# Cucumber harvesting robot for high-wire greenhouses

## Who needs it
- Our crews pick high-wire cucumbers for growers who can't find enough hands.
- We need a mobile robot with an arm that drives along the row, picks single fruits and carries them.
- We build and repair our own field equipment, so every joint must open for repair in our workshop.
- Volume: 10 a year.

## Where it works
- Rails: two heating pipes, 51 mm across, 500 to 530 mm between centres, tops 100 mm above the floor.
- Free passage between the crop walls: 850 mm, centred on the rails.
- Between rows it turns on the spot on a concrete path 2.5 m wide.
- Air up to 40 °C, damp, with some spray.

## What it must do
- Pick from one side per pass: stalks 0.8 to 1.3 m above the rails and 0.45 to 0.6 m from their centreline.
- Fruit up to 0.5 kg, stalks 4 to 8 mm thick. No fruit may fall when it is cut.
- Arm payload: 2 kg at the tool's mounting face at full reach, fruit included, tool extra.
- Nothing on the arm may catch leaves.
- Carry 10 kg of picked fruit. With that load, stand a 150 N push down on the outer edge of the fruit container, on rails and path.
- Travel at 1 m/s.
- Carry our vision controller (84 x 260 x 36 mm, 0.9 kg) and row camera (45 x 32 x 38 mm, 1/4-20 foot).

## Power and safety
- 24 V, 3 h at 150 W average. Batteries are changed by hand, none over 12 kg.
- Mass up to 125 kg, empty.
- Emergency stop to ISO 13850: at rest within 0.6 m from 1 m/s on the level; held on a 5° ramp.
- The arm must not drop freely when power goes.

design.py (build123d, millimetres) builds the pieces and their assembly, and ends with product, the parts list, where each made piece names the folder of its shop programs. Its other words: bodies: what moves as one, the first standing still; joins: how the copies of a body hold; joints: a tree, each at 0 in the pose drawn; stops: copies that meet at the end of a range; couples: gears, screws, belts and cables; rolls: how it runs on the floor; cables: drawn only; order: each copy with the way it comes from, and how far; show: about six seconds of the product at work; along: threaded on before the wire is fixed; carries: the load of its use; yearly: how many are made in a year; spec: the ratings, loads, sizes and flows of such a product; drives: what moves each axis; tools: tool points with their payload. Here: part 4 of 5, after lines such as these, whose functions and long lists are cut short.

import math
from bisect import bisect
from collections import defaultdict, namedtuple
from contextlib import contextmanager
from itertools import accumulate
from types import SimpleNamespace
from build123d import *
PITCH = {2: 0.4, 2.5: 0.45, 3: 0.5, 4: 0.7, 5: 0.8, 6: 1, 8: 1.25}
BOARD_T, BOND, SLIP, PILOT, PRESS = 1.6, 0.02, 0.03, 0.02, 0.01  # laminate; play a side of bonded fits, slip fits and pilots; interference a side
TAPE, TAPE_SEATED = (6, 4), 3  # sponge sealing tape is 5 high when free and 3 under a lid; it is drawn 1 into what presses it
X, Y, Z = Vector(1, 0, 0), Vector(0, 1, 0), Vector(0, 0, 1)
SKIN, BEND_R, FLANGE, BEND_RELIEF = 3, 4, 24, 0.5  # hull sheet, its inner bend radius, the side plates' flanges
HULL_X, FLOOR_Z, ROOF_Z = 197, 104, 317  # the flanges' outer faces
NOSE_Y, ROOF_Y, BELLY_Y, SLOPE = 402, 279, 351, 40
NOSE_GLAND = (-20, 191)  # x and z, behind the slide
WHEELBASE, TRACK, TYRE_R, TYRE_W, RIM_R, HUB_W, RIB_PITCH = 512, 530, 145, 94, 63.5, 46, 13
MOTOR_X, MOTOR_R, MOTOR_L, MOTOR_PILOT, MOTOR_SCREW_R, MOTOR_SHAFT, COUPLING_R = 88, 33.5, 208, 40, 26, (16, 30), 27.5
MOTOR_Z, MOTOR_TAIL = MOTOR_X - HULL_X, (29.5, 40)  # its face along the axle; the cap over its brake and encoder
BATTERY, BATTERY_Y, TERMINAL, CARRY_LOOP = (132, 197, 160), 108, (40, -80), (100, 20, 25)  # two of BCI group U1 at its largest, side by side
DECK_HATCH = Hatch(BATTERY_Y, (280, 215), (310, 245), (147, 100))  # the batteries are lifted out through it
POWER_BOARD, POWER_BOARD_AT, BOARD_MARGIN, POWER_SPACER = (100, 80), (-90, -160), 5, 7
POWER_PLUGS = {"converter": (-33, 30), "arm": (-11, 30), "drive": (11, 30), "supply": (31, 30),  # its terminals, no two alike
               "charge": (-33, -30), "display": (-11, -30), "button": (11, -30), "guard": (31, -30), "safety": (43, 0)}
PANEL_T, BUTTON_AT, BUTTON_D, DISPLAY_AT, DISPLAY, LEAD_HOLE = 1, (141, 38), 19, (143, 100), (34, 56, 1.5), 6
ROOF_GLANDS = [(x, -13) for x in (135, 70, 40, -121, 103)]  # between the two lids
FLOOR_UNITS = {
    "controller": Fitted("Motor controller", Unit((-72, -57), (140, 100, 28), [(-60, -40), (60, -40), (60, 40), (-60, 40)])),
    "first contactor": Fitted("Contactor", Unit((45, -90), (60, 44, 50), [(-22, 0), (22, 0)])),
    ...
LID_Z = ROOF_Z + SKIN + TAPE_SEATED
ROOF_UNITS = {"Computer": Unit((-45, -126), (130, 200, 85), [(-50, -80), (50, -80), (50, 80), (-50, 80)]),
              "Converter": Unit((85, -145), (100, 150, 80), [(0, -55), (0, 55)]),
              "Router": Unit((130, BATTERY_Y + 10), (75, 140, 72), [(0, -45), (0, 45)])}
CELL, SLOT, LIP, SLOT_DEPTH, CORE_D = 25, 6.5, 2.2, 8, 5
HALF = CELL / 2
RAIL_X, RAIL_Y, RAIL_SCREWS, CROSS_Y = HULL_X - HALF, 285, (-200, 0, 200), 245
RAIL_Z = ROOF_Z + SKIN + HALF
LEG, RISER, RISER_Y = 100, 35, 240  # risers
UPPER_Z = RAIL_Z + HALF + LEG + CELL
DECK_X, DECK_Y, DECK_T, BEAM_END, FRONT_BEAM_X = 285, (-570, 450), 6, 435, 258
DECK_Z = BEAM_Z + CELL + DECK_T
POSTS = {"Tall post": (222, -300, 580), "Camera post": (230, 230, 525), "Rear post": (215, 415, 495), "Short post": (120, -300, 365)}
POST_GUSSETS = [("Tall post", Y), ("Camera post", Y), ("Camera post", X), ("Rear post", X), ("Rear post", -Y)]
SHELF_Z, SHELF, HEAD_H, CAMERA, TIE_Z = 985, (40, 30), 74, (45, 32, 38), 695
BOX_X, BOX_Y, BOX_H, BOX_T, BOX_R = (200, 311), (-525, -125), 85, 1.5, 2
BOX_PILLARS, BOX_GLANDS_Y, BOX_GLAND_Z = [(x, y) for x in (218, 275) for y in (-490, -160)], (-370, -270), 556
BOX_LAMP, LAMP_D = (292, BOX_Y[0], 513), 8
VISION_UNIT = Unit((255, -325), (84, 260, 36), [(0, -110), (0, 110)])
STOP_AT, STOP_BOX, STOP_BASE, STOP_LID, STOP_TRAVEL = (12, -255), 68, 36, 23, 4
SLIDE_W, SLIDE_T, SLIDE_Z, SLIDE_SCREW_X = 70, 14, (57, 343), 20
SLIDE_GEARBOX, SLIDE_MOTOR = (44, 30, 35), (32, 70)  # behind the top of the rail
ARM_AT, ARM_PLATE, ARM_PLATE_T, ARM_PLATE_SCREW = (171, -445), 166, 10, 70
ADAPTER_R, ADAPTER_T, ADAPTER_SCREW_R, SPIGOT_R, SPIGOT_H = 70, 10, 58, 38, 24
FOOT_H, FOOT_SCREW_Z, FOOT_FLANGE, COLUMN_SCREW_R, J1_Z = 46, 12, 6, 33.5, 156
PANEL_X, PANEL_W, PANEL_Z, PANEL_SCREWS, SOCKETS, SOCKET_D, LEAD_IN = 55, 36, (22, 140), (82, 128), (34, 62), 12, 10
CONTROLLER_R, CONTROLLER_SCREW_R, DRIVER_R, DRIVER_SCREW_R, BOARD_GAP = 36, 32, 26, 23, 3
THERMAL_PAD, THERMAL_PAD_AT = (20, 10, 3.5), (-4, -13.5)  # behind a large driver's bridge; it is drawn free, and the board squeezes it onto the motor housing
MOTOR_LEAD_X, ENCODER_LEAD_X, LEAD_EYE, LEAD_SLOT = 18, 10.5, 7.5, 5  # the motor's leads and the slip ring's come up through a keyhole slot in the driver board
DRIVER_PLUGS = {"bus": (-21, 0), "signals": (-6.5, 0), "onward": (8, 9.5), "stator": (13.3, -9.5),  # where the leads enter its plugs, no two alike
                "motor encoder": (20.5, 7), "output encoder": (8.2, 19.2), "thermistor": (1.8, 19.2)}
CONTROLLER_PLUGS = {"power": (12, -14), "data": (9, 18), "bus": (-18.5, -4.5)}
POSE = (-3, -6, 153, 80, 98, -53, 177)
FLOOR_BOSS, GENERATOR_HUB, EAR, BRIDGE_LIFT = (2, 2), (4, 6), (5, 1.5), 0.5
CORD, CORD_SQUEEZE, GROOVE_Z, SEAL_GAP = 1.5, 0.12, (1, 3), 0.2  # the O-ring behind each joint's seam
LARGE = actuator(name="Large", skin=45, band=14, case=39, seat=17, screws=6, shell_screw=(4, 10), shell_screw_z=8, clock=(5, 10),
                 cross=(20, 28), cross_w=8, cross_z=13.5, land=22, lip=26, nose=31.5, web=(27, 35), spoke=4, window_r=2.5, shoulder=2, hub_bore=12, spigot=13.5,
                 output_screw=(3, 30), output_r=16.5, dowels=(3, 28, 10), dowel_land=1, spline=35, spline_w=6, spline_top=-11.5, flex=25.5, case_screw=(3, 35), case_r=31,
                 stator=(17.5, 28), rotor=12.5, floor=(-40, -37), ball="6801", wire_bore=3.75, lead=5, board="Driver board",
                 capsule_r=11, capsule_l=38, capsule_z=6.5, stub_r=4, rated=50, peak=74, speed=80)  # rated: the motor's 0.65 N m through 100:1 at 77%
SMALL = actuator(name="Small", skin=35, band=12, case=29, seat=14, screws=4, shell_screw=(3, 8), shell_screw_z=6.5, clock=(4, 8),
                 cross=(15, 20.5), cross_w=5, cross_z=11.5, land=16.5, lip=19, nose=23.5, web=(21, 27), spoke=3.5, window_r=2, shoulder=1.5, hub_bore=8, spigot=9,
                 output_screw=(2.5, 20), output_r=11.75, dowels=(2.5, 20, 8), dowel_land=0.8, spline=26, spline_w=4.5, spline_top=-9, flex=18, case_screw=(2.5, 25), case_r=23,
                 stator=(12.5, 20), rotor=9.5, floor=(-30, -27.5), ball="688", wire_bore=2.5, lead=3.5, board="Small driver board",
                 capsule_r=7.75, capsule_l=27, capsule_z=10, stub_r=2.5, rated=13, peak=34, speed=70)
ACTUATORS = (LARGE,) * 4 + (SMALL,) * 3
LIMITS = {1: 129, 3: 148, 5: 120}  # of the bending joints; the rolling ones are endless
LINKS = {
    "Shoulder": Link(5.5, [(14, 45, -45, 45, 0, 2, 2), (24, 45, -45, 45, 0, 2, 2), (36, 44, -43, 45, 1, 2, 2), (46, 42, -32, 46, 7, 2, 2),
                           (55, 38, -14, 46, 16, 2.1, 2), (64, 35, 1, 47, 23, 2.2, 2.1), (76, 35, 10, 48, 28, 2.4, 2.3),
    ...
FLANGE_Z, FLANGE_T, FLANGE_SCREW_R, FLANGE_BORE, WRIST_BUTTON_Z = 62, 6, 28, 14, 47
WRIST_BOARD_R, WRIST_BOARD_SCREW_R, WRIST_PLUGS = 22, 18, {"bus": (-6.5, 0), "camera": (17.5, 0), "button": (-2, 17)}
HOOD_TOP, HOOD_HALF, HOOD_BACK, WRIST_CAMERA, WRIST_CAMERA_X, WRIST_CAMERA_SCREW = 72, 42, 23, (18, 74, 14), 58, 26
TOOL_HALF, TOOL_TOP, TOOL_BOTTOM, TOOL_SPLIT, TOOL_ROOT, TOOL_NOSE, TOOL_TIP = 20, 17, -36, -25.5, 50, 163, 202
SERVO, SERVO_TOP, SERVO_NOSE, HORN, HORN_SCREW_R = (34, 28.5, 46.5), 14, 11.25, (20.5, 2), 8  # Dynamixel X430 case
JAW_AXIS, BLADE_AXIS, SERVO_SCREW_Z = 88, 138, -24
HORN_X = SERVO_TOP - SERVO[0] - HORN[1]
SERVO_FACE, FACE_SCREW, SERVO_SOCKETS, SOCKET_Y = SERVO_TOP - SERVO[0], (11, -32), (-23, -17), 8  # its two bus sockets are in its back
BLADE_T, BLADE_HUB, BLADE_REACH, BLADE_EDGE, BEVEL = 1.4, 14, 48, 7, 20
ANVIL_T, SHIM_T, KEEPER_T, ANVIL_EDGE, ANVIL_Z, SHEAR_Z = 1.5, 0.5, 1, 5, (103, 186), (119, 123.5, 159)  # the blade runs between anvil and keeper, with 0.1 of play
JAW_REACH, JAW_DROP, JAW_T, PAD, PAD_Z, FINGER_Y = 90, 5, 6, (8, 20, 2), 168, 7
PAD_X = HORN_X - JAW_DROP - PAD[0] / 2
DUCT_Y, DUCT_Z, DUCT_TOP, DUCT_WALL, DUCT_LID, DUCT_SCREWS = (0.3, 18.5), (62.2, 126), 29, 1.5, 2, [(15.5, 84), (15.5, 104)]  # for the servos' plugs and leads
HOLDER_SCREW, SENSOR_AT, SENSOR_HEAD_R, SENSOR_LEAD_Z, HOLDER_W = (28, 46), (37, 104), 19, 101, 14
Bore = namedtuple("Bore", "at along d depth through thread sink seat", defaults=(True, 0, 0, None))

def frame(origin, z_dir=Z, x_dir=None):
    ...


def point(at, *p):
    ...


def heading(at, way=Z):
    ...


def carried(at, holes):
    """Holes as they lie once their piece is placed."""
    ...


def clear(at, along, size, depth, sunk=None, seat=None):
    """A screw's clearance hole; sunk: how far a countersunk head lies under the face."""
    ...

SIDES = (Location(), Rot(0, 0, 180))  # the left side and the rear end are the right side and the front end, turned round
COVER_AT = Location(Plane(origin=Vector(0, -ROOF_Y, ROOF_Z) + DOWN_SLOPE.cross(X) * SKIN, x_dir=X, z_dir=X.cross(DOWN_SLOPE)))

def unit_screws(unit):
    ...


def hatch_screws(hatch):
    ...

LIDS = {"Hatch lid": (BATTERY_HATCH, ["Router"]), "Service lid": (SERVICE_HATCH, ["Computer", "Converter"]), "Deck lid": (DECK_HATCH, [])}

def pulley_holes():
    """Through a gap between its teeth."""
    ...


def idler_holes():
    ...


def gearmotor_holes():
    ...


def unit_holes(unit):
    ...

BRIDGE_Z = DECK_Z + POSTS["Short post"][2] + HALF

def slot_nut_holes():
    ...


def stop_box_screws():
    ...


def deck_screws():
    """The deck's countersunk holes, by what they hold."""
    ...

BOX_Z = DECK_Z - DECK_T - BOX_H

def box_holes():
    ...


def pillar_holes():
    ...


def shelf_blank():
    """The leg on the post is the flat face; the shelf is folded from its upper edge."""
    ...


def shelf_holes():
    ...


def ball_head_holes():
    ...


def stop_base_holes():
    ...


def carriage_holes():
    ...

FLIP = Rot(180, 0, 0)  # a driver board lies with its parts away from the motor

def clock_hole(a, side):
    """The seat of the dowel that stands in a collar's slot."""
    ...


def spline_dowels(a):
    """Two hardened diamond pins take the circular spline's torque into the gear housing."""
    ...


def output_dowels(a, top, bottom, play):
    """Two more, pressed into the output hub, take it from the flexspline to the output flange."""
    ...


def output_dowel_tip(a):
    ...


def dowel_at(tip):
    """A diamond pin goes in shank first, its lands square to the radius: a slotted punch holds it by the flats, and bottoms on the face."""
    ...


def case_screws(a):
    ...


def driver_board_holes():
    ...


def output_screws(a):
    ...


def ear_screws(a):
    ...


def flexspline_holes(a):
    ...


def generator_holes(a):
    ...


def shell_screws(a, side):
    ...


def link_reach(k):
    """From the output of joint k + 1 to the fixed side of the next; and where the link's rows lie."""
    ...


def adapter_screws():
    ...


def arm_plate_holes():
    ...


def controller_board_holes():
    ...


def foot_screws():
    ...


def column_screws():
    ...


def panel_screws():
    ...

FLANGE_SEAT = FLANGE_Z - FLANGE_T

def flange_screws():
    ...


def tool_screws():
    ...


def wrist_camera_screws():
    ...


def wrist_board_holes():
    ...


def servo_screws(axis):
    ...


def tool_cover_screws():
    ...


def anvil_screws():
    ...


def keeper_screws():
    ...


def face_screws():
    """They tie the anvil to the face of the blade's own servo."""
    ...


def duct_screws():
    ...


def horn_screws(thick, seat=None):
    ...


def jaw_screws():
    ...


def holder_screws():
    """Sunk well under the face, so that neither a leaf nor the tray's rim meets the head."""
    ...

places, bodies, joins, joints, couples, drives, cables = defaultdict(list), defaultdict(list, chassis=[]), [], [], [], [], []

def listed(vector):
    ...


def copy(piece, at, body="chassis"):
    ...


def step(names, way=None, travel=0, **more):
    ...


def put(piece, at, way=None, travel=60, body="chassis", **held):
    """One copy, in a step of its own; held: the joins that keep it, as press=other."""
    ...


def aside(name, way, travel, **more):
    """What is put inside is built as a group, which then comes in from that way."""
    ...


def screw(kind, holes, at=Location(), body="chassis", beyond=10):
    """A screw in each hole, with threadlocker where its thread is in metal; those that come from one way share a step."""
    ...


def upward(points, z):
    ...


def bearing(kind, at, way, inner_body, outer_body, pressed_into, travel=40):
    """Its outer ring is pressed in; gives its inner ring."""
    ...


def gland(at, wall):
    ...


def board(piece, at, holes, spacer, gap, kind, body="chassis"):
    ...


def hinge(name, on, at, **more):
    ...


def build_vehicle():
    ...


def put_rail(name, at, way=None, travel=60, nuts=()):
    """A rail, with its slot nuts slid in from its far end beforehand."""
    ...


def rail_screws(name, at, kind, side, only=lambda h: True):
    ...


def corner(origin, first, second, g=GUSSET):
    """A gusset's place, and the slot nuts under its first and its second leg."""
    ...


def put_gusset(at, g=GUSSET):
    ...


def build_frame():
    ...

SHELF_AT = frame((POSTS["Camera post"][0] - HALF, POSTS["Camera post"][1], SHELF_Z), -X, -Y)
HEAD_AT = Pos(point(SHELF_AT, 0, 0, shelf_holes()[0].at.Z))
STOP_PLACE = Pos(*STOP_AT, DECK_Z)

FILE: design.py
def build_deck(deck):
    put("Deck", deck)
    braces = [(name, *corner(Vector(*POSTS[name][:2], DECK_Z) + side * HALF, side, Z)) for name, side in POST_GUSSETS]
    for name, (x, y, _) in POSTS.items():
        nuts = [nut for post, _, _, nut in braces if post == name]
        nuts += [SHELF_AT * frame((*shelf_blank().holes[0][:2], 0), Z, Y)] * (name == "Camera post")
        put_rail(name, Pos(x, y, DECK_Z), Z, 20, nuts)
    screw("Sunk screw M6x16", deck_screws()["posts"], deck)
    for _, at, _, _ in braces:
        put_gusset(at)
    bridge = frame((POSTS["Short post"][0] - HALF, POSTS["Short post"][1], BRIDGE_Z), X, Z)
    put_rail("Bridge", bridge, -X, 20)
    rail_screws("Bridge", bridge, "Cap screw M6x30", X)
    rail_screws("Tall post", Pos(*POSTS["Tall post"][:2], DECK_Z), "Cap screw M6x30", X)
    tied = Pos(*POSTS["Tall post"][:2], TIE_Z)
    put("Service plug", tied, X, 20)
    joins.append([step([copy("Cable tie", tied)], in_place="tied")[0], "Tall post-1", "tie"])
    put("Camera shelf", SHELF_AT, -X, 20)
    screw("Button screw M6x10", [clear((*shelf_blank().holes[0][:2], SKIN), -Z, 6, SKIN)], SHELF_AT)
    with aside("row camera", -X, 40):
        put("Ball head", HEAD_AT)
        put("Row camera", HEAD_AT * Pos(0, 0, HEAD_H), Z, 15)
    screw("Button screw M6x10", shelf_holes(), SHELF_AT)
    lid = STOP_PLACE * Pos(0, 0, STOP_BASE)
    _, cover, _, button = step([copy("Stop box", STOP_PLACE), copy("Stop box lid", lid), copy("Stop collar", lid), copy("Stop button", lid, "stop button")], Z, 20)
    screw("Cap screw M5x12", upward(stop_box_screws(), -DECK_T), STOP_PLACE)
    joints.append({"name": "stop button", "type": "slide", "on": "chassis", "moves": "stop button", "at": listed(lid.position), "axis": [0, 0, 1], "range": [-STOP_TRAVEL, 0], "holds_by": [button, cover]})
    with aside("electronics", -Z, 20):
        box = Pos(0, 0, BOX_Z)
        put("Electronics box", box)
        put("Lamp", frame(BOX_LAMP, -Y), -Y, 20)
        put("Lamp nut", frame(Vector(BOX_LAMP) + Y * BOX_T, Y), Y, 20)
        put("Vision controller", Pos(*VISION_UNIT.at, BOX_Z + BOX_T), Z, 100)
        for h in carried(box, box_holes()):
            gland(frame(h.at, -h.along), BOX_T)
        step([copy("Pillar", Pos(*p, BOX_Z + BOX_T)) for p in BOX_PILLARS], Z, 100)
        screw("Button screw M5x8", upward(BOX_PILLARS + unit_screws(VISION_UNIT), BOX_Z))
        with aside("box lid", Z, 20):
            under = BOX_Z + BOX_H - BOX_T
            put("Box gasket", Pos(sum(BOX_X) / 2, sum(BOX_Y) / 2, under - TAPE[1]), -Z, 10, glue=put("Box lid", Pos(0, 0, under)))
    screw("Sunk screw M5x16", deck_screws()["box"], deck)


ARM_PLACE = Pos(*ARM_AT, DECK_Z + ARM_PLATE_T + ADAPTER_T)
FIXED, OUTPUT = [], []  # each actuator's two sides
for k, angle in enumerate(POSE):
    FIXED.append(OUTPUT[-1] * link_reach(k - 1)[0] if k else ARM_PLACE * Pos(0, 0, J1_Z))
    OUTPUT.append(FIXED[-1] * Rot(0, 0, angle))
TOOL_PLACE = OUTPUT[-1] * Pos(0, 0, FLANGE_Z)
ARM_BODIES = ["chassis", *(f"J{k + 1}" for k in range(len(POSE)))]


def driver_at(k):
    return FIXED[k] * Pos(0, 0, ACTUATORS[k].board_z) * FLIP


def build_actuator(k):
    """Screws and clamps hold it together, so it comes apart again; only magnets, stator, gauges, the motor encoder's head, the slip ring's sleeve and the thermal pad are bonded, each in the open.
    The leads are threaded with their crimps on, and get their plugs' housings behind the motor. The shells' collars go on with jointing compound."""
    a, fixed, output, on, moves = ACTUATORS[k], FIXED[k], OUTPUT[k], *ARM_BODIES[k:k + 2]
    out, rotor = heading(fixed), moves + " rotor"
    named = lambda piece: f"{a.name} {piece}"
    with aside(moves + " actuator", out, 90):
        housing = put(named("gear housing"), fixed, body=on)
        pins = step([copy(named("spline dowel"), fixed * dowel_at(h.at - Z * a.dowels[2] / 2), on) for h in spline_dowels(a)], -out, 15)
        joins.extend([pin, housing, "press"] for pin in pins)
        step([copy(named("cross roller outer"), fixed, on), copy(named("cross roller inner"), output, moves)], -out, 55)
        put(named("bearing spacer"), fixed, -out, 45, on)
        with aside(moves + " hub", -out, 60):
            hub = put(named("output hub"), output, body=moves)
            pins = step([copy(named("output dowel"), output * dowel_at(h.at), moves) for h in output_dowels(a, output_dowel_tip(a), 0, 0)], -out, 35)
            put(named("output encoder ring"), output, -out, 15, moves, glue=hub)
        joins.extend([pin, hub, "press"] for pin in pins)
        put(named("seal sleeve"), output, out, 15, moves)
        put(named("lip seal"), fixed, out, 15, on, press=housing)
        step([copy(named("seam ring"), fixed * Pos(0, 0, sum(GROOVE_Z) / 2), on)], out, 30)
        _, flexspline = step([copy(named("circular spline"), fixed, on), copy(named("flexspline"), output, moves)], -out, 45)
        with aside(moves + " flange", out, 40):
            flange = put(named("output flange"), output, body=moves)
            put(named("torque bridge"), output, out, 15, moves, glue=flange)
        screw("Cap screw M{}x{}".format(*a.output_screw), output_screws(a), output, moves)
        for side, at, body, seat in ((-1, fixed, on, housing), (1, output, moves, flange)):
            h = clock_hole(a, side)
            put(named("clock dowel"), at * frame(h.at + h.along * (a.case - a.nose - 1.1), -h.along), heading(at, -h.along), 15, body, press=seat)
        with aside(moves + " motor", -out, 60):
            case = put(named("motor housing"), fixed, body=on)
            spindle = put(named("spindle"), fixed, out, 30, on, press=case)
            put(named("motor encoder head"), fixed, out, 70, on, glue=case)
            stator = put(named("stator"), fixed, out, 70, on, glue=case)
            with aside(rotor, out, 70):
                shaft = put(named("rotor hub"), fixed, body=rotor)
                bearing(a.ball, fixed * Pos(0, 0, a.rotor_z[0]), -out, on, rotor, shaft, 10)
                put(named("rotor spacer"), fixed, out, 35, on)
                bearing(a.ball, fixed * Pos(0, 0, a.rotor_z[1] - a.ball_w), out, on, rotor, shaft, 10)
                magnets = put(named("rotor"), fixed, -out, 25, rotor, glue=shaft)
                put(named("motor encoder ring"), fixed, -out, 10, rotor, glue=magnets)
                generator = put(named("wave generator"), fixed, out, 25, rotor)
                for h in generator_holes(a):
                    put("Set screw M3x4", fixed * frame(h.at, -h.along), heading(fixed, -h.along), 10, rotor)
            put(named("output encoder head"), fixed, out, 35, on, clamp=spindle)
        screw("Cap screw M{}x{}".format(*a.case_screw), case_screws(a), fixed, on)
        with aside(moves + " slip ring", out, 25):
            core, _ = step([copy(named("slip ring core"), fixed, on), copy(named("slip ring case"), output, moves)])
            grip = put(named("slip ring sleeve"), fixed, -out, 10, on, glue=core)
        joins.append([grip, spindle, "press"])
        screw("Cap screw M2x5", ear_screws(a), output, moves)
        if a is LARGE:
            put("Thermal pad", driver_at(k) * Pos(*THERMAL_PAD_AT, -BOARD_GAP), -out, 20, on, glue=case)
        board(a.board, driver_at(k), driver_board_holes(), "Spacer M2x3", BOARD_GAP, "Cap screw M2x8", on)
    kind = "Sunk screw M{}x{}".format(*a.shell_screw)
    screw(kind, shell_screws(a, -1), fixed, on)
    if k < len(LINKS):
        shell = put(f"{list(LINKS)[k]} shell", output, out, 50, moves)
    else:
        with aside("wrist", out, 40):
            shell = put("Wrist collar", output, body=moves)
            put("Wrist housing", output, out, 20, moves, glue=shell)
    screw(kind, shell_screws(a, 1), output, moves)
    put(named("band"), output, heading(output, X), 2 * a.skin, moves, clamp=shell)
    limit = {"range": [-LIMITS[k] - POSE[k], LIMITS[k] - POSE[k]]} if k in LIMITS else {}
    hinge(moves, on, fixed, **limit)
    hinge(rotor, on, fixed)
    couples.append({"follows": rotor, "drive": moves, "ratio": -100, "between": [generator, flexspline], "unit": True})
    drives.append({"joint": moves, "by": [stator, magnets], "rated": a.rated, "peak": a.peak, "speed": a.speed, "brake": False})


def build_arm():
    plate = Pos(*ARM_AT, DECK_Z)
    put("Arm plate", plate, Z, 40)
    screw("Button screw M6x16", arm_plate_holes()[:4], plate)
    put("Adapter", ARM_PLACE, Z, 40)
    screw("Sunk screw M6x16", adapter_screws(), ARM_PLACE)
    board("Controller board", ARM_PLACE * Pos(0, 0, SPIGOT_H + BOARD_GAP), controller_board_holes(), "Spacer M3x3", BOARD_GAP, "Button screw M3x10")
    with aside("foot", Z, 50):
        walls = put("Foot", ARM_PLACE), put("Column", ARM_PLACE, Z, 20)
        for wall, z in zip(walls, SOCKETS):
            put("Cable bush", ARM_PLACE * frame((LARGE.skin - 0.5, 0, z), X), X, 20, press=wall)  # squeezed into its hole
        screw("Cap screw M4x14", column_screws(), ARM_PLACE)
        put("Saddle", ARM_PLACE, X, 30)
        panel = put("Socket panel", ARM_PLACE, X, 30)
        screw("Cap screw M3x16", panel_screws(), ARM_PLACE)
        for name, z in zip(("Socket", "Data socket"), SOCKETS):
            put(name, ARM_PLACE * frame((PANEL_X, 0, z), X), X, 20, glue=panel)
    screw("Sunk screw M6x16", foot_screws(), ARM_PLACE)
    step([copy(name, ARM_PLACE * frame((PANEL_X, 0, z), X)) for name, z in zip(("Plug", "Data plug"), SOCKETS)], X, 20)
    for k in range(len(POSE)):
        build_actuator(k)


def servo_at(axis):
    return TOOL_PLACE * frame((HORN_X, 0, axis), -X, Z)


def build_tool():
    wrist, body, housing = OUTPUT[-1], ARM_BODIES[-1], "Wrist housing-1"
    forward, down, near = heading(wrist), heading(wrist, -X), heading(wrist, -Y)
    put("Wrist camera", wrist, forward, 25, body)
    screw("Cap screw M3x8", wrist_camera_screws(), wrist, body)
    for s in (-1, 1):
        put("Wrist button", wrist * frame((0, s * SMALL.skin, WRIST_BUTTON_Z), Y * s), heading(wrist, Y * s), 15, body, glue=housing)
    inserts = step([copy("Insert M3", wrist * Pos(h.at - Z * FLANGE_T), body) for h in flange_screws()], forward, 15)
    joins.extend([insert, housing, "press"] for insert in inserts)  # inserts are melted in with a hot iron
    with aside("flange", forward, 25):
        put("Tool flange", wrist, body=body)
        board("Wrist board", wrist * Pos(0, 0, FLANGE_SEAT - BOARD_GAP) * FLIP, wrist_board_holes(), "Spacer M3x3", BOARD_GAP, "Button screw M3x10", body)
    screw("Sunk screw M3x12", flange_screws(), wrist, body)
    with aside("tool", forward, 15):
        shell = put("Tool body", TOOL_PLACE, body=body)
        put("Insert M5", TOOL_PLACE * frame((HOLDER_SCREW[0], 0, HOLDER_SCREW[1]), -Y), near, 20, body, press=shell)  # melted in
        for name, axis, limits in (("cut", BLADE_AXIS, [0, 55]), ("grip", JAW_AXIS, [-3, 35])):
            servo = step([copy("Servo", servo_at(axis), body), copy("Servo horn", servo_at(axis), name)], down, 50)
            screw("Cap screw M2.5x6", servo_screws(axis), TOOL_PLACE, body)
            hinge(name, body, servo_at(axis) * FLIP, range=limits)
            drives.append({"joint": name, "by": servo, "rated": 0.7, "peak": 3.3, "speed": 186})
        layer = lambda name, x: put(name, TOOL_PLACE * frame((HORN_X + x, 0, 0), X, Y), down, 15, body)
        layer("Anvil shim", ANVIL_T)
        layer("Anvil", 0)
        screw("Cap screw M2.5x6", face_screws(), TOOL_PLACE, body)
        screw("Tapping screw 2.2x6.5", anvil_screws(), TOOL_PLACE, body)
        put("Blade", servo_at(BLADE_AXIS), down, 15, "cut")
        layer("Blade spacer", -ANVIL_T)
        layer("Blade keeper", -ANVIL_T - KEEPER_T)
        screw("Tapping screw 2.2x9.5", keeper_screws(), TOOL_PLACE, body)
        screw("Cap screw M2x3", horn_screws(BLADE_T), servo_at(BLADE_AXIS), "cut")
        with aside("jaw", down, 20):
            jaw = put("Jaw", servo_at(JAW_AXIS), body="grip")
            put("Pad", TOOL_PLACE * frame((PAD_X, FINGER_Y - 2 * PAD[2] - 6, PAD_Z), Y, X), -near, 10, "grip", glue=jaw)
        screw("Pan screw M2x10", jaw_screws(), servo_at(JAW_AXIS), "grip")
        with aside("tool cover", down, 20):
            cover = put("Tool cover", TOOL_PLACE, body=body)
            put("Pad", TOOL_PLACE * frame((PAD_X, FINGER_Y, PAD_Z), -Y, X), near, 10, body, glue=cover)
        screw("Tapping screw 2.2x9.5", tool_cover_screws(), TOOL_PLACE, body)
    screw("Cap screw M4x12", tool_screws(), TOOL_PLACE, body)
    with aside("range sensor", -down, 40):
        holder = put("Sensor holder", TOOL_PLACE, body=body)
        put("Range sensor", TOOL_PLACE * Pos(SENSOR_AT[0], -HOLDER_W / 2, SENSOR_AT[1] + SENSOR_HEAD_R), forward, 20, body, glue=holder)
    screw("Sunk screw M5x20", holder_screws(), TOOL_PLACE, body)
    put("Duct lid", TOOL_PLACE, -down, 20, body)
    screw("Tapping screw 2.2x6.5", duct_screws(), TOOL_PLACE, body)


def put_lid(name, outward):
    """With what it carries, it lifts over the lower rails and slides out between the legs. Its thumb screws are reached from the sides, and need no tool:
    they catch by 5 while it lies loose on its gasket, and draw it down onto the standoffs."""
    hatch, units = LIDS[name]
    with aside(name.lower(), None, 0, path=[[0, 0, RAIL_Z + HALF + 1 + SKIN - LID_Z], outward]):
        put(name, Pos(0, 0, LID_Z))
        for unit in units:
            put(unit, Pos(*ROOF_UNITS[unit].at, LID_Z + SKIN), Z, 20)
        screw("Button screw M5x10", upward([p for unit in units for p in unit_screws(ROOF_UNITS[unit])], LID_Z))
    for x, y in hatch_screws(hatch):
        step([copy("Thumb screw", Pos(x, y, LID_Z + SKIN))], path=[[0, 0, 2 * CELL], [math.copysign(300, x), 0, 0]])


def close_hatches():
    """Each battery is let down by its loop through the deck and the roof, and strapped to the pan; it is changed the same way."""
    for s in (-1, 1):
        at = Pos(s * BATTERY[0] / 2, BATTERY_Y, FLOOR_Z)
        battery = put("Battery", at, Z, DECK_Z - FLOOR_Z + 10)
        strap = step([copy("Battery strap", at)], in_place="threaded")[0]
        put("Strap buckle", at, Z, 20, clamp=strap)
        joins.extend([strap, other, "tie"] for other in (battery, "Belly pan-1"))
    put_lid("Hatch lid", [0, 560, 0])
    put_lid("Service lid", [-480, 0, 0])
    put("Deck lid", Pos(0, 0, DECK_Z), Z, 20)
    screw("Button screw M5x8", [Bore(Vector(*p, DECK_Z + SKIN), -Z, 0, 0) for p in hatch_screws(DECK_HATCH)])


build_vehicle()
build_frame()
build_arm()
build_tool()
close_hatches()


# ================================================================ Cables
# Rails: 24 V from the two batteries in series, 33 Ah, of which 3 h at 150 W take three quarters, through the 50 A main fuse to the power board and the contactors.
# The power button, through the battery guard, switches on the converter's relay (7.5 A fuse; 19 V 4 A, computer; 12 V 3 A, router, vision controller, its lamp and, over Ethernet,
# the row camera) and the safety relay. A 5 A fuse guards the charge socket. No two plugs on a board or a panel are alike.
# Both contacts of the stop button go, each by its own lead, to the safety relay, which works two contactors in series and watches their mirror contacts. Releasing the stop starts nothing:
# the reset button on the rear cover must be pressed. The relay's state goes to the motor controller, and so to the computer.
# The contactors feed the motor controller (2 x 30 A, for the two gearmotors), the lift controller (2 x 3 A, for the two slides' motors), the shunt regulator, which burns what
# the drives give back, and, over a 15 A fuse, the arm.
# The safety relay also holds off the gearmotors' spring brakes (5 W each), by leads of their own. When it drops they stop the laden robot from 1 m/s in 0.4 m, and hold it on 7 degrees.
# The wheels' controller ramps at 1 m/s2. The robot stands firm in both stops, with a full tray and the arm stretched forward.
# In the arm, the controller board measures the current and slows the move to hold it under 12.5 A. 24 V (1.5 mm2, 15 A), the joints' CAN pair and the wrist camera's two Ethernet pairs
# run from it to each driver board in turn, through the slip rings; from the first small driver on, 0.75 mm2 behind a 7 A fuse. Each driver makes its own 3.3 V, drives its stator,
# and reads both encoders, the torque bridge, the winding's thermistor and the bus voltage. Every CAN node has a crystal.
# A large slip ring has 8 ways a pole (16 A), a small one 5 (7.5 A); of the other 8, six carry CAN and Ethernet, and two the torque bridge's supply and signal.
# The arm has no brakes, like others of its class: without power, a two-pole relay on each driver falls back and shorts the stator, and the stretched arm sinks at about 7 degrees a second.
# The last slip ring feeds the wrist board, and that the wrist camera (0.5 A fuse), the two buttons and, over RS-485 (with a TVS array at its plug) and a 2 A fuse, the two servos and the range sensor.
WIRE, LOOSE = 1, 20  # a sensor's wire; the bends of cables that hang free, in diameters


def cable(d, colour, way, at=Location(), body="chassis", bend=3.5):
    """Straight runs between the points, with bends of so many diameters' radius where there is room."""
    points = [point(at, *p) for p in way]
    runs = [b - a for a, b in zip(points, points[1:])]
    wanted = [0, *(bend * d * math.tan(math.radians(u.get_angle(v)) / 2) for u, v in zip(runs, runs[1:])), 0]
    shares = [min(1, (run.length - 0.2) / (a + b or 1)) for run, a, b in zip(runs, wanted, wanted[1:])]
    cuts = [0, *(cut * min(pair) for cut, pair in zip(wanted[1:], zip(shares, shares[1:]))), 0]
    through = [[body, listed(p + run.normalized() * cut), listed(run.normalized())]
               for run, a, b, first, last in zip(runs, points, points[1:], cuts, cuts[1:]) for p, cut in ((a, first), (b, -last))]
    cables.append({"d": d, "finish": colour + " rubber", "through": through})


def pair(way, across, at, body):
    """Two thin wires side by side."""
    for s, colour in ((1, "red"), (-1, "black")):
        cable(WIRE, colour, [Vector(p) + across * s * (WIRE + 0.1) / 2 for p in way], at, body)


def power_plug(name, height):
    """The way straight down to a terminal of the power board."""
    x, y = (a + b for a, b in zip(POWER_BOARD_AT, POWER_PLUGS[name]))
    return [(x, y, z) for z in (height, FLOOR_Z + POWER_SPACER + BOARD_T)]


def unit_plug(name, x, y, height):
    """The same to the top of a unit on the floor; x and y from its middle."""
    unit = FLOOR_UNITS[name].unit
    return [(unit.at[0] + x, unit.at[1] + y, z) for z in (height, FLOOR_Z + unit.size[2])]


def wire_hull():
    outer, inner = (BATTERY[0] / 2 + s * TERMINAL[0] for s in (1, -1))
    row, terminal, motor_y, motor_top, lane = BATTERY_Y + TERMINAL[1], FLOOR_Z + BATTERY[2] + 4, WHEELBASE / 2, TYRE_R + MOTOR_R, -BATTERY[0] - 10
    link = lambda d, colour, start, end: cable(d, colour, start[::-1] + end)
    cable(6, "black", [(s * (inner - 12), row, terminal) for s in (-1, 1)])
    cable(6, "red", [(outer, row - 7, terminal), (outer, -2, terminal), *unit_plug("fuse", 17, 0, 180)])
    cable(6, "black", [(-outer, row - 7, terminal), *unit_plug("controller", -35, 27, terminal)])
    link(6, "red", unit_plug("fuse", -15, 0, 185), unit_plug("first contactor", -15, 10, 185))
    link(6, "red", unit_plug("first contactor", 15, 10, 180), unit_plug("second contactor", -15, 10, 180))
    link(6, "red", [(129, -45, 203), *unit_plug("second contactor", 17, 10, 203)], unit_plug("controller", 63, 22, 203))
    link(5, "red", unit_plug("fuse", -25, 5, 170), power_plug("supply", 170))
    link(5, "red", unit_plug("controller", -7, -35, 155), power_plug("drive", 155))
    link(5, "black", unit_plug("controller", 49, -42, 162), unit_plug("shunt", -10, 22, 162))
    link(3, "grey", unit_plug("first contactor", 0, -14, 170), unit_plug("safety", -43, 30, 170))
    link(3, "grey", unit_plug("second contactor", 0, -14, 170), unit_plug("safety", 24, 30, 170))
    link(3, "grey", unit_plug("safety", -26, 36, 190), unit_plug("controller", 63, -36, 190))
    link(3, "black", unit_plug("safety", -38, -30, 155), power_plug("safety", 155))
    link(3, "black", unit_plug("guard", 0, 0, 218), power_plug("guard", 218))
    link(6, "black", unit_plug("controller", 7, -13, 238), [(21, -motor_y, 238), (21, -motor_y, motor_top)])
    link(6, "black", unit_plug("controller", -63, 30, 155), [(lane, 10, 155), (lane, 212, 155), (-110, 228, 205), (-40, motor_y, 205), (-40, motor_y, motor_top)])
    tail, encoder, brake = TYRE_R + MOTOR_TAIL[0], MOTOR_L - MOTOR_X - 10, MOTOR_L - MOTOR_X - 30
    link(3, "grey", unit_plug("controller", 35, 17, 250), [(60, -motor_y - 18, 250), (encoder, -motor_y - 18, 222), (encoder, -motor_y, 195), (encoder, -motor_y, tail)])
    link(3, "grey", unit_plug("controller", -63, 7, 185), [(lane, 10, 185), (lane, 215, 185), (-130, motor_y, 215), (-encoder, motor_y, 215), (-encoder, motor_y, tail)])
    link(3, "red", unit_plug("safety", 2, -36, 195), [(brake, -motor_y, 195), (brake, -motor_y, tail)])
    link(3, "red", unit_plug("safety", 40, 0, 225), [(-lane, -100, 225), (-lane, 230, 225), (-brake, motor_y, 225), (-brake, motor_y, tail)])
    link(5, "black", unit_plug("controller", 25, -42, 186), unit_plug("lift", -5, 8, 186))
    (x, z), up, can = NOSE_GLAND, -NOSE_Y - 42, SLIDE_Z[1] - (SLIDE_GEARBOX[2] + SLIDE_MOTOR[0]) / 2
    nose = [(x, 40 - NOSE_Y, z), (x, up, z), (0, up, can - 40), (0, up, can)]
    link(4, "black", unit_plug("lift", x, -8, z), nose)
    link(4, "black", unit_plug("lift", 25, 0, 186), [(60, -215, 186), (-lane, -120, 186), (-lane, 150, 186), (-lane, 215, 205), (-lane, 320, 205), (-x, 320, z), *(point(SIDES[1], *p) for p in nose)])
    reset = [point(SIDES[1] * COVER_AT, *BUTTON_AT, depth) for depth in (30, 60)]
    link(3, "black", [(lane, -100, 230), (lane, 200, 230), *reset[::-1]], [(-20, -168, 228), *unit_plug("safety", -20, -10, 228)])
    for plug, (x, y), depth, d, height in (("button", BUTTON_AT, 29, 4, 205), ("charge", (-BUTTON_AT[0], BUTTON_AT[1]), 29, 5, 245), ("display", DISPLAY_AT, -PANEL_T, 3, 195)):
        cable(d, "black", [point(COVER_AT, x, y, depth), point(COVER_AT, x, y, depth + 30), *([(40, -285, height), (-60, -225, height)] if plug == "display" else []), *power_plug(plug, height)])


def through_roof(k, above, below=288):
    return [(*ROOF_GLANDS[k], z) for z in (above, ROOF_Z + SKIN + 24, ROOF_Z - 5, below)]


def wire_frame():
    gap, unit_top = UPPER_Z + CELL + RISER / 2, BOX_Z + BOX_T + VISION_UNIT.size[2]
    power, data = (point(ARM_PLACE, PANEL_X + 44, 0, z) for z in SOCKETS)
    into_box = lambda y: [*((x, y, BOX_GLAND_Z) for x in (BOX_X[1] + 52, BOX_X[1] + 24, VISION_UNIT.at[0] + 12)), (VISION_UNIT.at[0] + 12, y, unit_top)]
    under_deck = lambda y, z, k: [(x, y, z) for x in (RAIL_X + 2 * CELL, RAIL_X - HALF)] + through_roof(k, z)
    cable(9, "grey", [power, power + X * 22, (320, -400, 660), (366, -310, 635), (358, -170, 575), (330, -30, gap), *under_deck(-30, gap, 0), (100, -60, 288), *power_plug("arm", 288)], bend=LOOSE)
    cable(5, "white", [data, data + X * 18, (345, -425, 625), (368, -410, 570), *into_box(BOX_GLANDS_Y[0])], bend=LOOSE)
    stop = point(STOP_PLACE, 0, -STOP_BOX / 2 - 14, STOP_BASE / 2)
    cable(4, "black", [stop, stop + Y * -36, (150, -340, 600), (245, -337, 665), (335, -337, 590), (348, -332, 500), (317, -305, 490), (318, -240, 530), (326, -80, 480), (290, 5, gap + 6),
                       *under_deck(5, gap + 6, 1)[:-1], (*ROOF_GLANDS[1], 270), *unit_plug("safety", 0, 18, 270)], bend=LOOSE)
    stop = point(STOP_PLACE, 0, STOP_BOX / 2 + 14, STOP_BASE / 2)
    cable(4, "black", [stop, stop + Y * 25, (25, -185, 645), (100, -245, 660), (200, -240, 645), (265, -150, 620), (335, 30, 590), (320, 40, gap - 8), *under_deck(40, gap - 8, 4)[:-1],
                       (*ROOF_GLANDS[4], 270), *unit_plug("safety", 12, 18, 270)], bend=LOOSE)
    pair([Vector(BOX_LAMP) + Y * 14, (BOX_LAMP[0], VISION_UNIT.at[1] - VISION_UNIT.size[1] / 2, BOX_LAMP[2])], X, Location(), "chassis")
    rear_gland, router = VISION_UNIT.at[0] - 12, LID_Z + SKIN + ROOF_UNITS["Router"].size[2]
    cable(7, "black", [(130, 160, router), (130, 160, 460), (122, 0, 460), (100, -300, 500), (135, -533, 515), (200, -533, 521), (300, -533, 534), (345, -533, 545),
                       (355, -430, 565), (340, -250, 635), (315, -130, 620), (325, -55, 556), *((rear_gland, y, BOX_GLAND_Z) for y in (-55, BOX_Y[1] + 24, -230)), (rear_gland, -230, unit_top)], bend=LOOSE)
    camera = point(HEAD_AT, 0, -CAMERA[0] / 2, HEAD_H + CAMERA[2] / 2)
    cable(5, "white", [camera, camera + Y * -30, (165, 200, 950), (215, 200, 850), (180, 180, 690), (280, -100, 665), (330, -215, 610), *into_box(BOX_GLANDS_Y[1])], bend=LOOSE)
    cable(6, "#1d55a0", [(145, 110, router), (145, 110, gap), (RAIL_X - HALF, 110, gap), (310, 110, gap), (305, 20, 610), (238, -270, 610), (239, -300, TIE_Z - 30), (239, -300, TIE_Z - 9)], bend=LOOSE)  # service lead, tied to the tall post
    cable(5, "black", [(ROOF_GLANDS[2][0], -70, 375), *through_roof(2, 375, 276), *power_plug("converter", 276)])
    cable(4, "grey", [(-110, -36, 370), (ROOF_GLANDS[3][0], -36, 370), *through_roof(3, 370)[:-1], *unit_plug("controller", -49, 44, 200)])
    cable(5, "black", [(35, -100, 345), (20, -100, 345)])
    cable(4, "black", [(115, -70, 355), (115, 48, 355)])
    cable(5, "#1d55a0", [(115, 48, 372), (115, 20, 372), (0, 20, 372), (0, -26, 372)])

def link_way(k):
    """From the slip ring of joint k + 1 to the next driver board, in the frame of the link's rows.
    One spare turn lies in the neck, so that the board is plugged in before its actuator goes into the collar."""
    (offset, rows), a, following = list(LINKS.values())[k], *ACTUATORS[k:k + 2]
    board, length, plug, r, onward = BOARD_T - following.board_z, rows[-1][0], -DRIVER_PLUGS["bus"][0], 3 * a.lead, (1, -1)[k % 2]

    def in_neck(ahead, side, turn):
        x = rows[5][0] + onward * ahead * r
        before, after = rows[bisect(rows, (x,)) - 1:][:2]
        share = (x - before[0]) / (after[0] - before[0])
        return x, side * r, (1 - share) * sum(before[2:4]) / 2 + share * sum(after[2:4]) / 2 + onward * (turn - 0.5) * 1.6 * a.lead

    loop = [in_neck(1, -1, 0), in_neck(1, 1, 0.25), in_neck(-1, 1, 0.5), in_neck(-1, -1, 1), in_neck(0.6, -1, 1.3)]
    if onward > 0:
        level = board - offset + a.lead / 2
        return [(a.lead_z, 0, a.capsule_r), (a.lead_z, 0, a.capsule_r + 2 * a.lead), *loop, (length - plug - 8, 0, level), (length - plug, 0, level)]
    level = a.lead_z - offset
    loop[:2] = [(x, y, max(z, level - r)) for x, y, z in loop[:2]]
    return [(length - a.capsule_r, 0, level), (length - LARGE.skin, 0, level), *loop, (board + 10, 0, plug), (board, 0, plug)]


def wire_actuator(k):
    """In the frame of its driver board. The leads rise through the slot as loose cores, and lie side by side from there to their plugs, so each has one core's thickness."""
    a, at, (on, moves) = ACTUATORS[k], driver_at(k), ARM_BODIES[k:k + 2]
    stub, stator, floor, cross = (a.board_z - z for z in (a.sleeve_z[0] + 0.3, a.floor[1] + 1, a.floor[1], a.lead_hole_z))
    low, high, side = BOARD_T + 1.2, BOARD_T + 4.6, a.wire_bore - 1.2
    starts = {"signals": ("grey", [(-side, 0, stub)]), "onward": ("red", [(0, side, stub)]), "stator": ("black", [(MOTOR_LEAD_X, -0.8, stator)]),
              "motor encoder": ("grey", [(ENCODER_LEAD_X, 0, floor)]), "thermistor": ("white", [(MOTOR_LEAD_X, 0.8, stator)]),
              "output encoder": ("grey", [(a.spindle_r + 1, 0, cross), (side, 0, cross)])}
    for name, (colour, start) in starts.items():
        (x, y, _), plug = start[-1], Vector(*DRIVER_PLUGS[name])
        if name == "signals":
            end = [(x, y, low), plug + Z * low]
        elif name in ("onward", "stator"):
            end = [(x, y, high - 1), plug - Y * math.copysign(3, plug.Y) + Z * low, plug + Z * low]
        else:
            over = high - 1.2 * (name == "thermistor")
            end = [(x, y, over), plug + Z * over, plug + Z * BOARD_T]
        if name == "motor encoder":  # two twisted pairs: a channel with the supply, and one with its return
            pair(start + end, Y, at, on)
        else:
            cable(WIRE, colour, start + end, at, on)
    rim, top = a.nose - 2, a.web[1] + BRIDGE_LIFT + BOARD_T
    cable(WIRE, "grey", [(0, rim, top), (0, rim, top + 3.5), (0, a.capsule_r, top + 3.5)], OUTPUT[k], moves)


def wire_arm():
    level, crown, (power, data, bus) = SPIGOT_H + BOARD_GAP + BOARD_T, J1_Z + LARGE.board_z - 14, CONTROLLER_PLUGS.values()
    cable(5, "black", [(PANEL_X - 8, 0, SOCKETS[0]), (18, 0, SOCKETS[0]), (22, 6, crown), (power[0], power[1] - 8, crown), (*power, level + 20), (*power, level)], ARM_PLACE)
    cable(4, "white", [(PANEL_X - 8, 0, SOCKETS[1]), (29, 0, SOCKETS[1]), (27, 17, crown), (data[0] - 4, data[1] + 8, crown), (*data, level + 20), (*data, level)], ARM_PLACE)
    coil = [(-17, 15, 64), (-14, 15, 96), (-11, -15, 96), (-8, -15, 66), (-4, 15, 66), (-4, 15, 100), (*DRIVER_PLUGS["bus"], 102)]
    cable(LARGE.lead, "black", [(*bus, level), (*bus, 50), *coil, (*DRIVER_PLUGS["bus"], J1_Z + LARGE.board_z - BOARD_T)], ARM_PLACE)
    for k, a in enumerate(ACTUATORS):
        wire_actuator(k)
        if k < len(LINKS):
            cable(a.lead, "black", link_way(k), OUTPUT[k] * link_reach(k)[1], ARM_BODIES[k + 1])
    wrist, body, a = OUTPUT[-1], ARM_BODIES[-1], SMALL
    under_camera, face, start = FLANGE_SEAT - WRIST_CAMERA[2], FLANGE_SEAT - BOARD_GAP - BOARD_T, a.lead_z
    bus, camera, (x, y) = WRIST_PLUGS.values()
    coil = [(-23, 0, start), (-23, -11, start + 5), (11, -11, start + 5), (11, 11, start + 6), (bus[0], 11, start + 6), (*bus, start + 7)]
    cable(a.lead, "black", [(-a.capsule_r, 0, start), *coil, (*bus, face)], wrist, body)
    cable(3, "black", [(*camera, face), (*camera, under_camera - 9), (38, 4, under_camera - 5), (WRIST_CAMERA_X - 4, 0, under_camera - 10), (WRIST_CAMERA_X - 4, 0, under_camera)], wrist, body)
    for s in (-1, 1):
        pair([(x, y * s, face), (x, y * s, WRIST_BUTTON_Z - 12), (x, (y + 7) * s, WRIST_BUTTON_Z - 12), (x, (y + 7) * s, WRIST_BUTTON_Z), (x, (a.skin - 7) * s, WRIST_BUTTON_Z)], X, wrist, body)
    floor, high = SERVO_TOP - 5, DUCT_TOP - 4
    jaw_in, jaw_out, blade_in, blade_out = (axis + z for axis in (JAW_AXIS, BLADE_AXIS) for z in SERVO_SOCKETS)
    feed = [(0, 0, face + BOARD_T - FLANGE_Z), (0, 0, TOOL_ROOT - 14), (4, 5, TOOL_ROOT - 5), (SERVO_TOP + 5, 6, TOOL_ROOT - 3), (SERVO_TOP + 5, 6, jaw_in), (floor, 6, jaw_in)]
    cable(3, "black", feed, TOOL_PLACE, body)
    cable(3, "black", [(x, SOCKET_Y + 1, z) for x, z in ((floor, jaw_out), (high, jaw_out), (high, blade_in), (floor, blade_in))], TOOL_PLACE, body)
    side, notch = -HOLDER_W / 2, DUCT_TOP - 1.5
    pair([(floor, 4.5, blade_out), (notch, 4.5, blade_out), (notch, 4.5, SENSOR_LEAD_Z), (notch, side, SENSOR_LEAD_Z), (SENSOR_AT[0], side, SENSOR_LEAD_Z),
          (SENSOR_AT[0], side, SENSOR_AT[1] + SENSOR_HEAD_R - 12)], X + Y + Z, TOOL_PLACE, body)


wire_hull()
wire_frame()
wire_arm()


# ================================================================ Pieces
def made(material, finish, **more):
    return {"material": material, "finish": finish, **more}


def bought(name, finish=None, grams=None, **more):
    return {"bought": name, **({"finish": finish, "grams": grams} if finish else {}), **more}


def thread(male, d, pitch, z0, z1):
    return {"male": male, "d": d, "pitch": pitch, "from": [0, 0, z0], "to": [0, 0, z1]}


def threads(holes):
    return [{"male": False, "d": h.d, "pitch": PITCH[h.d], "from": listed(h.at), "to": listed(h.at + h.along * h.thread)} for h in holes]


LARGE_GEAR = "strain wave gear set, cup 51 x 29, high torque, 100:1, 52 N m rated, 107 peak, Oldham hub"
SMALL_GEAR = "strain wave gear set, cup 36 x 23.5, high torque, 100:1, 14 N m average, 36 peak, Oldham hub"
GEARMOTOR = "geared DC motor 24 V 300 W, 50:1, 34 N m at 66 rpm, with encoder and spring-applied brake of 0.2 N m"
SLIDE = "linear actuator slide 70 wide, 286 long, self-locking lead screw, gearmotor 24 V 25 W, 400 N at 10 mm/s, holds 1500 N, 80 N m roll moment"
SEALED_BEARING = "ball bearing 6004-2RS, 20 x 42 x 12, sealed and greased for life"
PIECES = {
    "Belly pan": made("aluminium 5052-H32", "black paint"),
    "Side plate": made("aluminium 5052-H32", "black paint"),
    "Top plate": made("aluminium 5052-H32", "black paint"),
    "Front cover": made("aluminium 5052-H32", "#e8951c paint"),
    "Rear cover": made("aluminium 5052-H32", "#e8951c paint"),
    "Status panel": made("PC", "dark grey plastic"),
    "Charge panel": made("PC", "dark grey plastic"),
    "Axle housing": made("aluminium 6061-T6", "#1c1d1f anodised aluminium"),
    "Axle": made("stainless steel 303", "stainless steel"),
    "Axle doubler": made("aluminium 6061-T6", "aluminium"),
    "Idler plate": made("aluminium 6061-T6", "aluminium"),
    "Motor lantern": made("aluminium 6061-T6", "aluminium"),
    "Motor flange": made("aluminium 6061-T6", "aluminium"),
    "Battery chock": made("aluminium 6061-T6", "aluminium"),
    "Hatch lid": made("aluminium 5052-H32", "black paint"),
    "Service lid": made("aluminium 5052-H32", "black paint"),
    "Power board": made("FR4", "green"),
    "Tyre": bought("ribbed pneumatic wheel 290 x 94, 20 mm keyed hub", "#2c2d2f rubber", 1500, material="rubber"),
    "Rim": bought("ribbed pneumatic wheel 290 x 94, 20 mm keyed hub", "dark grey paint", 900),
    "Wheel key": bought("parallel key DIN 6885 A 6 x 6 x 36", "steel", 10),
    "Pulley key": bought("parallel key DIN 6885 A 6 x 6 x 50", "steel", 14),
    "Axle seal": bought("shaft seal 26 x 42 x 6", "black rubber", 8, material="rubber NBR"),
    "Pulley": bought("timing pulley 8MGT, 26 teeth, 20 wide, 7075, 20 mm keyed bore", "aluminium", 195, threads=threads(pulley_holes())),
    "Belt": bought("timing belt 1280-8MGT-20", "black rubber", 145, material="rubber"),
    "Idler stud": bought("eccentric idler 8MGT, 22 teeth, on sealed bearings, 6 mm throw", "zinc steel", 180, threads=threads(idler_holes())),
    "Idler wheel": bought("eccentric idler 8MGT, 22 teeth, on sealed bearings, 6 mm throw", "aluminium", 105),
    "Battery strap": bought("polyester webbing strap 25 x 1000", "black plastic", 20, material="fabric", flexible=True),
    "Strap buckle": bought("cam buckle, a clamp for 25 mm webbing", "zinc steel", 45),
    "Hatch gasket": bought("EPDM sponge tape 6 x 5, self-adhesive, 980 long", "black rubber", 4, material="foam"),
    "Service gasket": bought("EPDM sponge tape 6 x 5, self-adhesive, 940 long", "black rubber", 4, material="foam"),
    "Box gasket": bought("EPDM sponge tape 6 x 5, self-adhesive, 1020 long", "black rubber", 4, material="foam"),
    "Eave seal": bought("half-round EPDM sponge strip 6 x 5, self-adhesive, 394 long", "black rubber", 2, material="foam"),
    "Coupling": bought("jaw coupling 55, keyed half-shell clamp hubs 16 / 20, 60 N m rated, 120 peak", "aluminium", 290),
    "Gearmotor": bought(GEARMOTOR, "black paint", 3250, threads=threads(gearmotor_holes())),
    "Gearmotor shaft": bought(GEARMOTOR, "steel", 95),
    "Battery": bought("sealed lead battery 12 V 33 Ah, group U1, with carrying loop and covered plug-in terminals", "dark grey plastic", 10000),
    "Motor controller": bought("two-channel motor controller 24 V, 2 x 30 A", "aluminium", 450, threads=threads(unit_holes(FLOOR_UNITS["controller"].unit))),
    "Contactor": bought("contactor 24 V economy coil 2 W, 80 A, with mirror contact", "black plastic", 300, threads=threads(unit_holes(FLOOR_UNITS["first contactor"].unit))),
    "Main fuse": bought("fuse holder with MIDI fuse 50 A", "black plastic", 60, threads=threads(unit_holes(FLOOR_UNITS["fuse"].unit))),
    "Battery guard": bought("low-voltage cut-off relay 24 V 5 A, opens at 22 V", "black plastic", 50, threads=threads(unit_holes(FLOOR_UNITS["guard"].unit))),
    "Safety relay": bought("two-channel safety relay 24 V 2 W, monitored manual reset, on its mounting plate", "#f2c230 plastic", 200, threads=threads(unit_holes(FLOOR_UNITS["safety"].unit))),
    "Shunt regulator": bought("shunt regulator with resistor, opens at 30 V, 50 W, 400 W peak", "aluminium", 150, threads=threads(unit_holes(FLOOR_UNITS["shunt"].unit))),
    "Lift controller": bought("two-channel motor controller 24 V, 2 x 3 A, fused, with current limit", "black plastic", 70, threads=threads(unit_holes(FLOOR_UNITS["lift"].unit))),
    "Computer": bought("fanless vision computer 19 V 65 W", "#6c6e68 paint", 2600, threads=threads(unit_holes(ROOF_UNITS["Computer"]))),
    "Converter": bought("DC converter 24 V to 19 V and 12 V, 150 W", "black paint", 1100, threads=threads(unit_holes(ROOF_UNITS["Converter"]))),
    "Router": bought("wireless router with four-port switch 12 V 6 W", "white plastic", 350, threads=threads(unit_holes(ROOF_UNITS["Router"]))),
    "Power button": bought("latching push button M19 x 1, 24 V 3 A", "stainless steel", 25, threads=[thread(True, BUTTON_D, 1, 0, -12)]),
    "Reset button": bought("momentary push button M19 x 1, blue, 24 V 1 A", "#1d55a0 plastic", 20, threads=[thread(True, BUTTON_D, 1, 0, -12)]),
    "Charge socket": bought("charge socket M19 x 1, 24 V 5 A", "black plastic", 20, threads=[thread(True, BUTTON_D, 1, 0, -12)]),
    "Panel nut": bought("panel nut M19 x 1", "nickel", 4, threads=[thread(False, BUTTON_D, 1, 0, 3)]),
    "Status display": bought("battery and status indicator 24 V, self-adhesive", "#8d9aa5 plastic", 6),
    "Handle": bought("dished pull handle 90 x 110", "black plastic", 60),
    "Lower rail": made("aluminium 6063-T6", "#1c1d1f anodised aluminium"),
    "Cross rail": made("aluminium 6063-T6", "#1c1d1f anodised aluminium"),
    "Leg": made("aluminium 6063-T6", "#1c1d1f anodised aluminium"),
    "Upper rail": made("aluminium 6063-T6", "#1c1d1f anodised aluminium"),
    "Riser": made("aluminium 6063-T6", "#1c1d1f anodised aluminium"),
    "Deck beam": made("aluminium 6063-T6", "#1c1d1f anodised aluminium"),
    "Front beam": made("aluminium 6063-T6", "#1c1d1f anodised aluminium"),
    "Tray rail": made("aluminium 6063-T6", "#1c1d1f anodised aluminium"),
    "Tall post": made("aluminium 6063-T6", "#1c1d1f anodised aluminium"),
    "Camera post": made("aluminium 6063-T6", "#1c1d1f anodised aluminium"),
    "Rear post": made("aluminium 6063-T6", "#1c1d1f anodised aluminium"),
    "Short post": made("aluminium 6063-T6", "#1c1d1f anodised aluminium"),
    "Bridge": made("aluminium 6063-T6", "#1c1d1f anodised aluminium"),
    "Outrigger": made("aluminium 6063-T6", "#1c1d1f anodised aluminium"),
    "Upright": made("aluminium 6063-T6", "#1c1d1f anodised aluminium"),
    "Rung": made("aluminium 6063-T6", "#1c1d1f anodised aluminium"),
    "Strut": made("aluminium 6063-T6", "#1c1d1f anodised aluminium"),
    "Gusset": bought("corner gusset 40 x 40 for 25 mm profile", "#1c1d1f anodised aluminium", 22),
    "Small gusset": bought("corner gusset 25 x 25 for 25 mm profile", "#1c1d1f anodised aluminium", 10),
    "Cable tie": bought("cable tie 200 x 4.8, nylon", "black plastic", 1, flexible=True),
    "Service plug": bought("RJ45 plug with boot", "#1d55a0 plastic", 4),
    "Slot nut": bought("slot nut M6 for 25 mm profile", "zinc steel", 4, threads=threads(slot_nut_holes())),
    "Deck": made("aluminium 5052-H32", "#6b6c68 paint"),
    "Deck lid": made("aluminium 5052-H32", "#6b6c68 paint"),
    "Tray": bought("polyethylene bus tub 486 x 320 x 116", "#c9cdcf plastic", 750, material="HDPE"),
    "Electronics box": made("aluminium 5052-H32", "#9a9fa0 paint"),
    "Box lid": made("aluminium 5052-H32", "#9a9fa0 paint"),
    "Lamp": bought("panel lamp M8 x 0.75, LED 12 V 0.2 W", "nickel", 4, threads=[thread(True, LAMP_D, 0.75, 0, -10)]),
    "Lamp nut": bought("panel nut M8 x 0.75", "nickel", 0.6, threads=[thread(False, LAMP_D, 0.75, 0, 2)]),
    "Pillar": bought("hexagon pillar M5 x 82", "aluminium", 17, threads=threads(pillar_holes())),
    "Vision controller": bought("vision controller with Ethernet switch 12 V 20 W", "aluminium", 900, threads=threads(unit_holes(VISION_UNIT))),
    "Camera shelf": made("aluminium 5052-H32", "black paint"),
    "Ball head": bought("camera ball head, 1/4-20 stud, M6 foot", "black paint", 120, threads=threads(ball_head_holes()) + [thread(True, 6.35, 1.27, HEAD_H, HEAD_H + 5)]),
    "Row camera": bought("near-infrared camera, power over Ethernet 3 W, 1/4-20 foot", "black paint", 110, threads=[thread(False, 6.35, 1.27, 0, 7)]),
    "Stop box": bought("emergency stop station 68 x 68, two NC contacts 24 V 3 A", "black plastic", 100, threads=threads(stop_base_holes())),
    "Stop box lid": bought("emergency stop station 68 x 68, two NC contacts 24 V 3 A", "#f2c230 plastic", 50),
    "Stop collar": bought("emergency stop station 68 x 68, two NC contacts 24 V 3 A", "black plastic", 5),
    "Stop button": bought("emergency stop station 68 x 68, two NC contacts 24 V 3 A", "#d8262c plastic", 20),
    "Slide rail": bought(SLIDE, "#cfcdc4 anodised aluminium", 720),
    "Slide motor": bought(SLIDE, "black paint", 300),
    "Carriage": bought(SLIDE, "#cfcdc4 anodised aluminium", 400, threads=threads(carriage_holes())),
    "Carriage plate": made("aluminium 6061-T6", "#1c1d1f anodised aluminium"),
    "Hanger": made("aluminium 6061-T6", "#1c1d1f anodised aluminium"),
    "Roller shaft": made("hardened shaft steel", "blackened steel"),
    "Roller": made("aluminium 6061-T6", "#85878a anodised aluminium"),
    "Roller cap": made("aluminium 6061-T6", "#85878a anodised aluminium"),
    "Shaft collar": bought("slit clamp collar 20 mm with bearing shoulder", "blackened steel", 80),
    "Arm plate": made("aluminium 6061-T6", "#1c1d1f anodised aluminium"),
    "Adapter": made("aluminium 6061-T6", "#1c1d1f anodised aluminium"),
    "Foot": made("aluminium 6061-T6", "#3a48a4 anodised aluminium"),
    "Column": made("aluminium 6061-T6", "white paint"),
    "Saddle": made("PA12", "#3a48a4 plastic"),
    "Socket panel": made("PA12", "white plastic"),
    "Controller board": made("FR4", "green"),
    "Driver board": made("FR4", "green"),
    "Small driver board": made("FR4", "green"),
    "Wrist board": made("FR4", "green"),
    "Socket": bought("M12 panel socket, L-coded, potted, 16 A", "nickel", 12, threads=[thread(True, 12, 1, 2, 10)]),
    "Plug": bought("M12 cable plug, L-coded, 16 A", "white plastic", 20, threads=[thread(False, 12, 1, 2, 10.6)]),
    "Data socket": bought("M12 panel socket, X-coded, potted, Ethernet", "nickel", 12, threads=[thread(True, 12, 1, 2, 10)]),
    "Data plug": bought("M12 cable plug, X-coded, Ethernet", "white plastic", 20, threads=[thread(False, 12, 1, 2, 10.6)]),
    "Shoulder shell": made("aluminium A356", "white paint"),
    "Upper arm shell": made("aluminium A356", "white paint"),
    "Elbow shell": made("aluminium A356", "white paint"),
    "Forearm shell": made("aluminium A356", "white paint"),
    "Inner wrist shell": made("aluminium A356", "white paint"),
    "Outer wrist shell": made("aluminium A356", "white paint"),
    "Large gear housing": made("aluminium 6061-T6", "#c9cbcd anodised aluminium"),
    "Large motor housing": made("aluminium 6061-T6", "aluminium"),
    "Large spindle": made("stainless steel 303", "stainless steel"),
    "Large rotor hub": made("stainless steel 303", "stainless steel"),
    "Large rotor spacer": made("aluminium 6061-T6", "aluminium"),
    "Large output hub": made("aluminium 7075-T6", "aluminium"),
    "Large output flange": made("aluminium 7075-T6", "#77756c anodised aluminium"),
    "Large bearing spacer": made("aluminium 6061-T6", "aluminium"),
    "Large seal sleeve": made("stainless steel 303", "stainless steel"),
    "Large band": made("PA12", "white plastic", flexible=True),
    "Large circular spline": bought(LARGE_GEAR, "steel", 100),
    "Large flexspline": bought(LARGE_GEAR, "steel", 55, threads=threads(flexspline_holes(LARGE))),
    "Large wave generator": bought(LARGE_GEAR, "steel", 95, threads=threads(generator_holes(LARGE))),
    "Large stator": bought("frameless motor 56 x 18, 24 V, 0.65 N m rated, 1.0 peak at 8 A", "copper", 135),
    "Large rotor": bought("frameless motor 56 x 18, 24 V, 0.65 N m rated, 1.0 peak at 8 A", "nickel", 55),
    "Large cross roller outer": bought("crossed roller bearing 40 x 56 x 8", "steel", 30),
    "Large cross roller inner": bought("crossed roller bearing 40 x 56 x 8", "steel", 25),
    "Large lip seal": bought("shaft seal 44 x 52 x 4", "black rubber", 2, material="rubber NBR"),
    "Large seam ring": bought("ORING 62x1.5", material="rubber NBR"),
    "Large output dowel": bought("hardened diamond dowel pin 3 m6 x 28, head 2.98 x 5.7", "steel", 1.5),
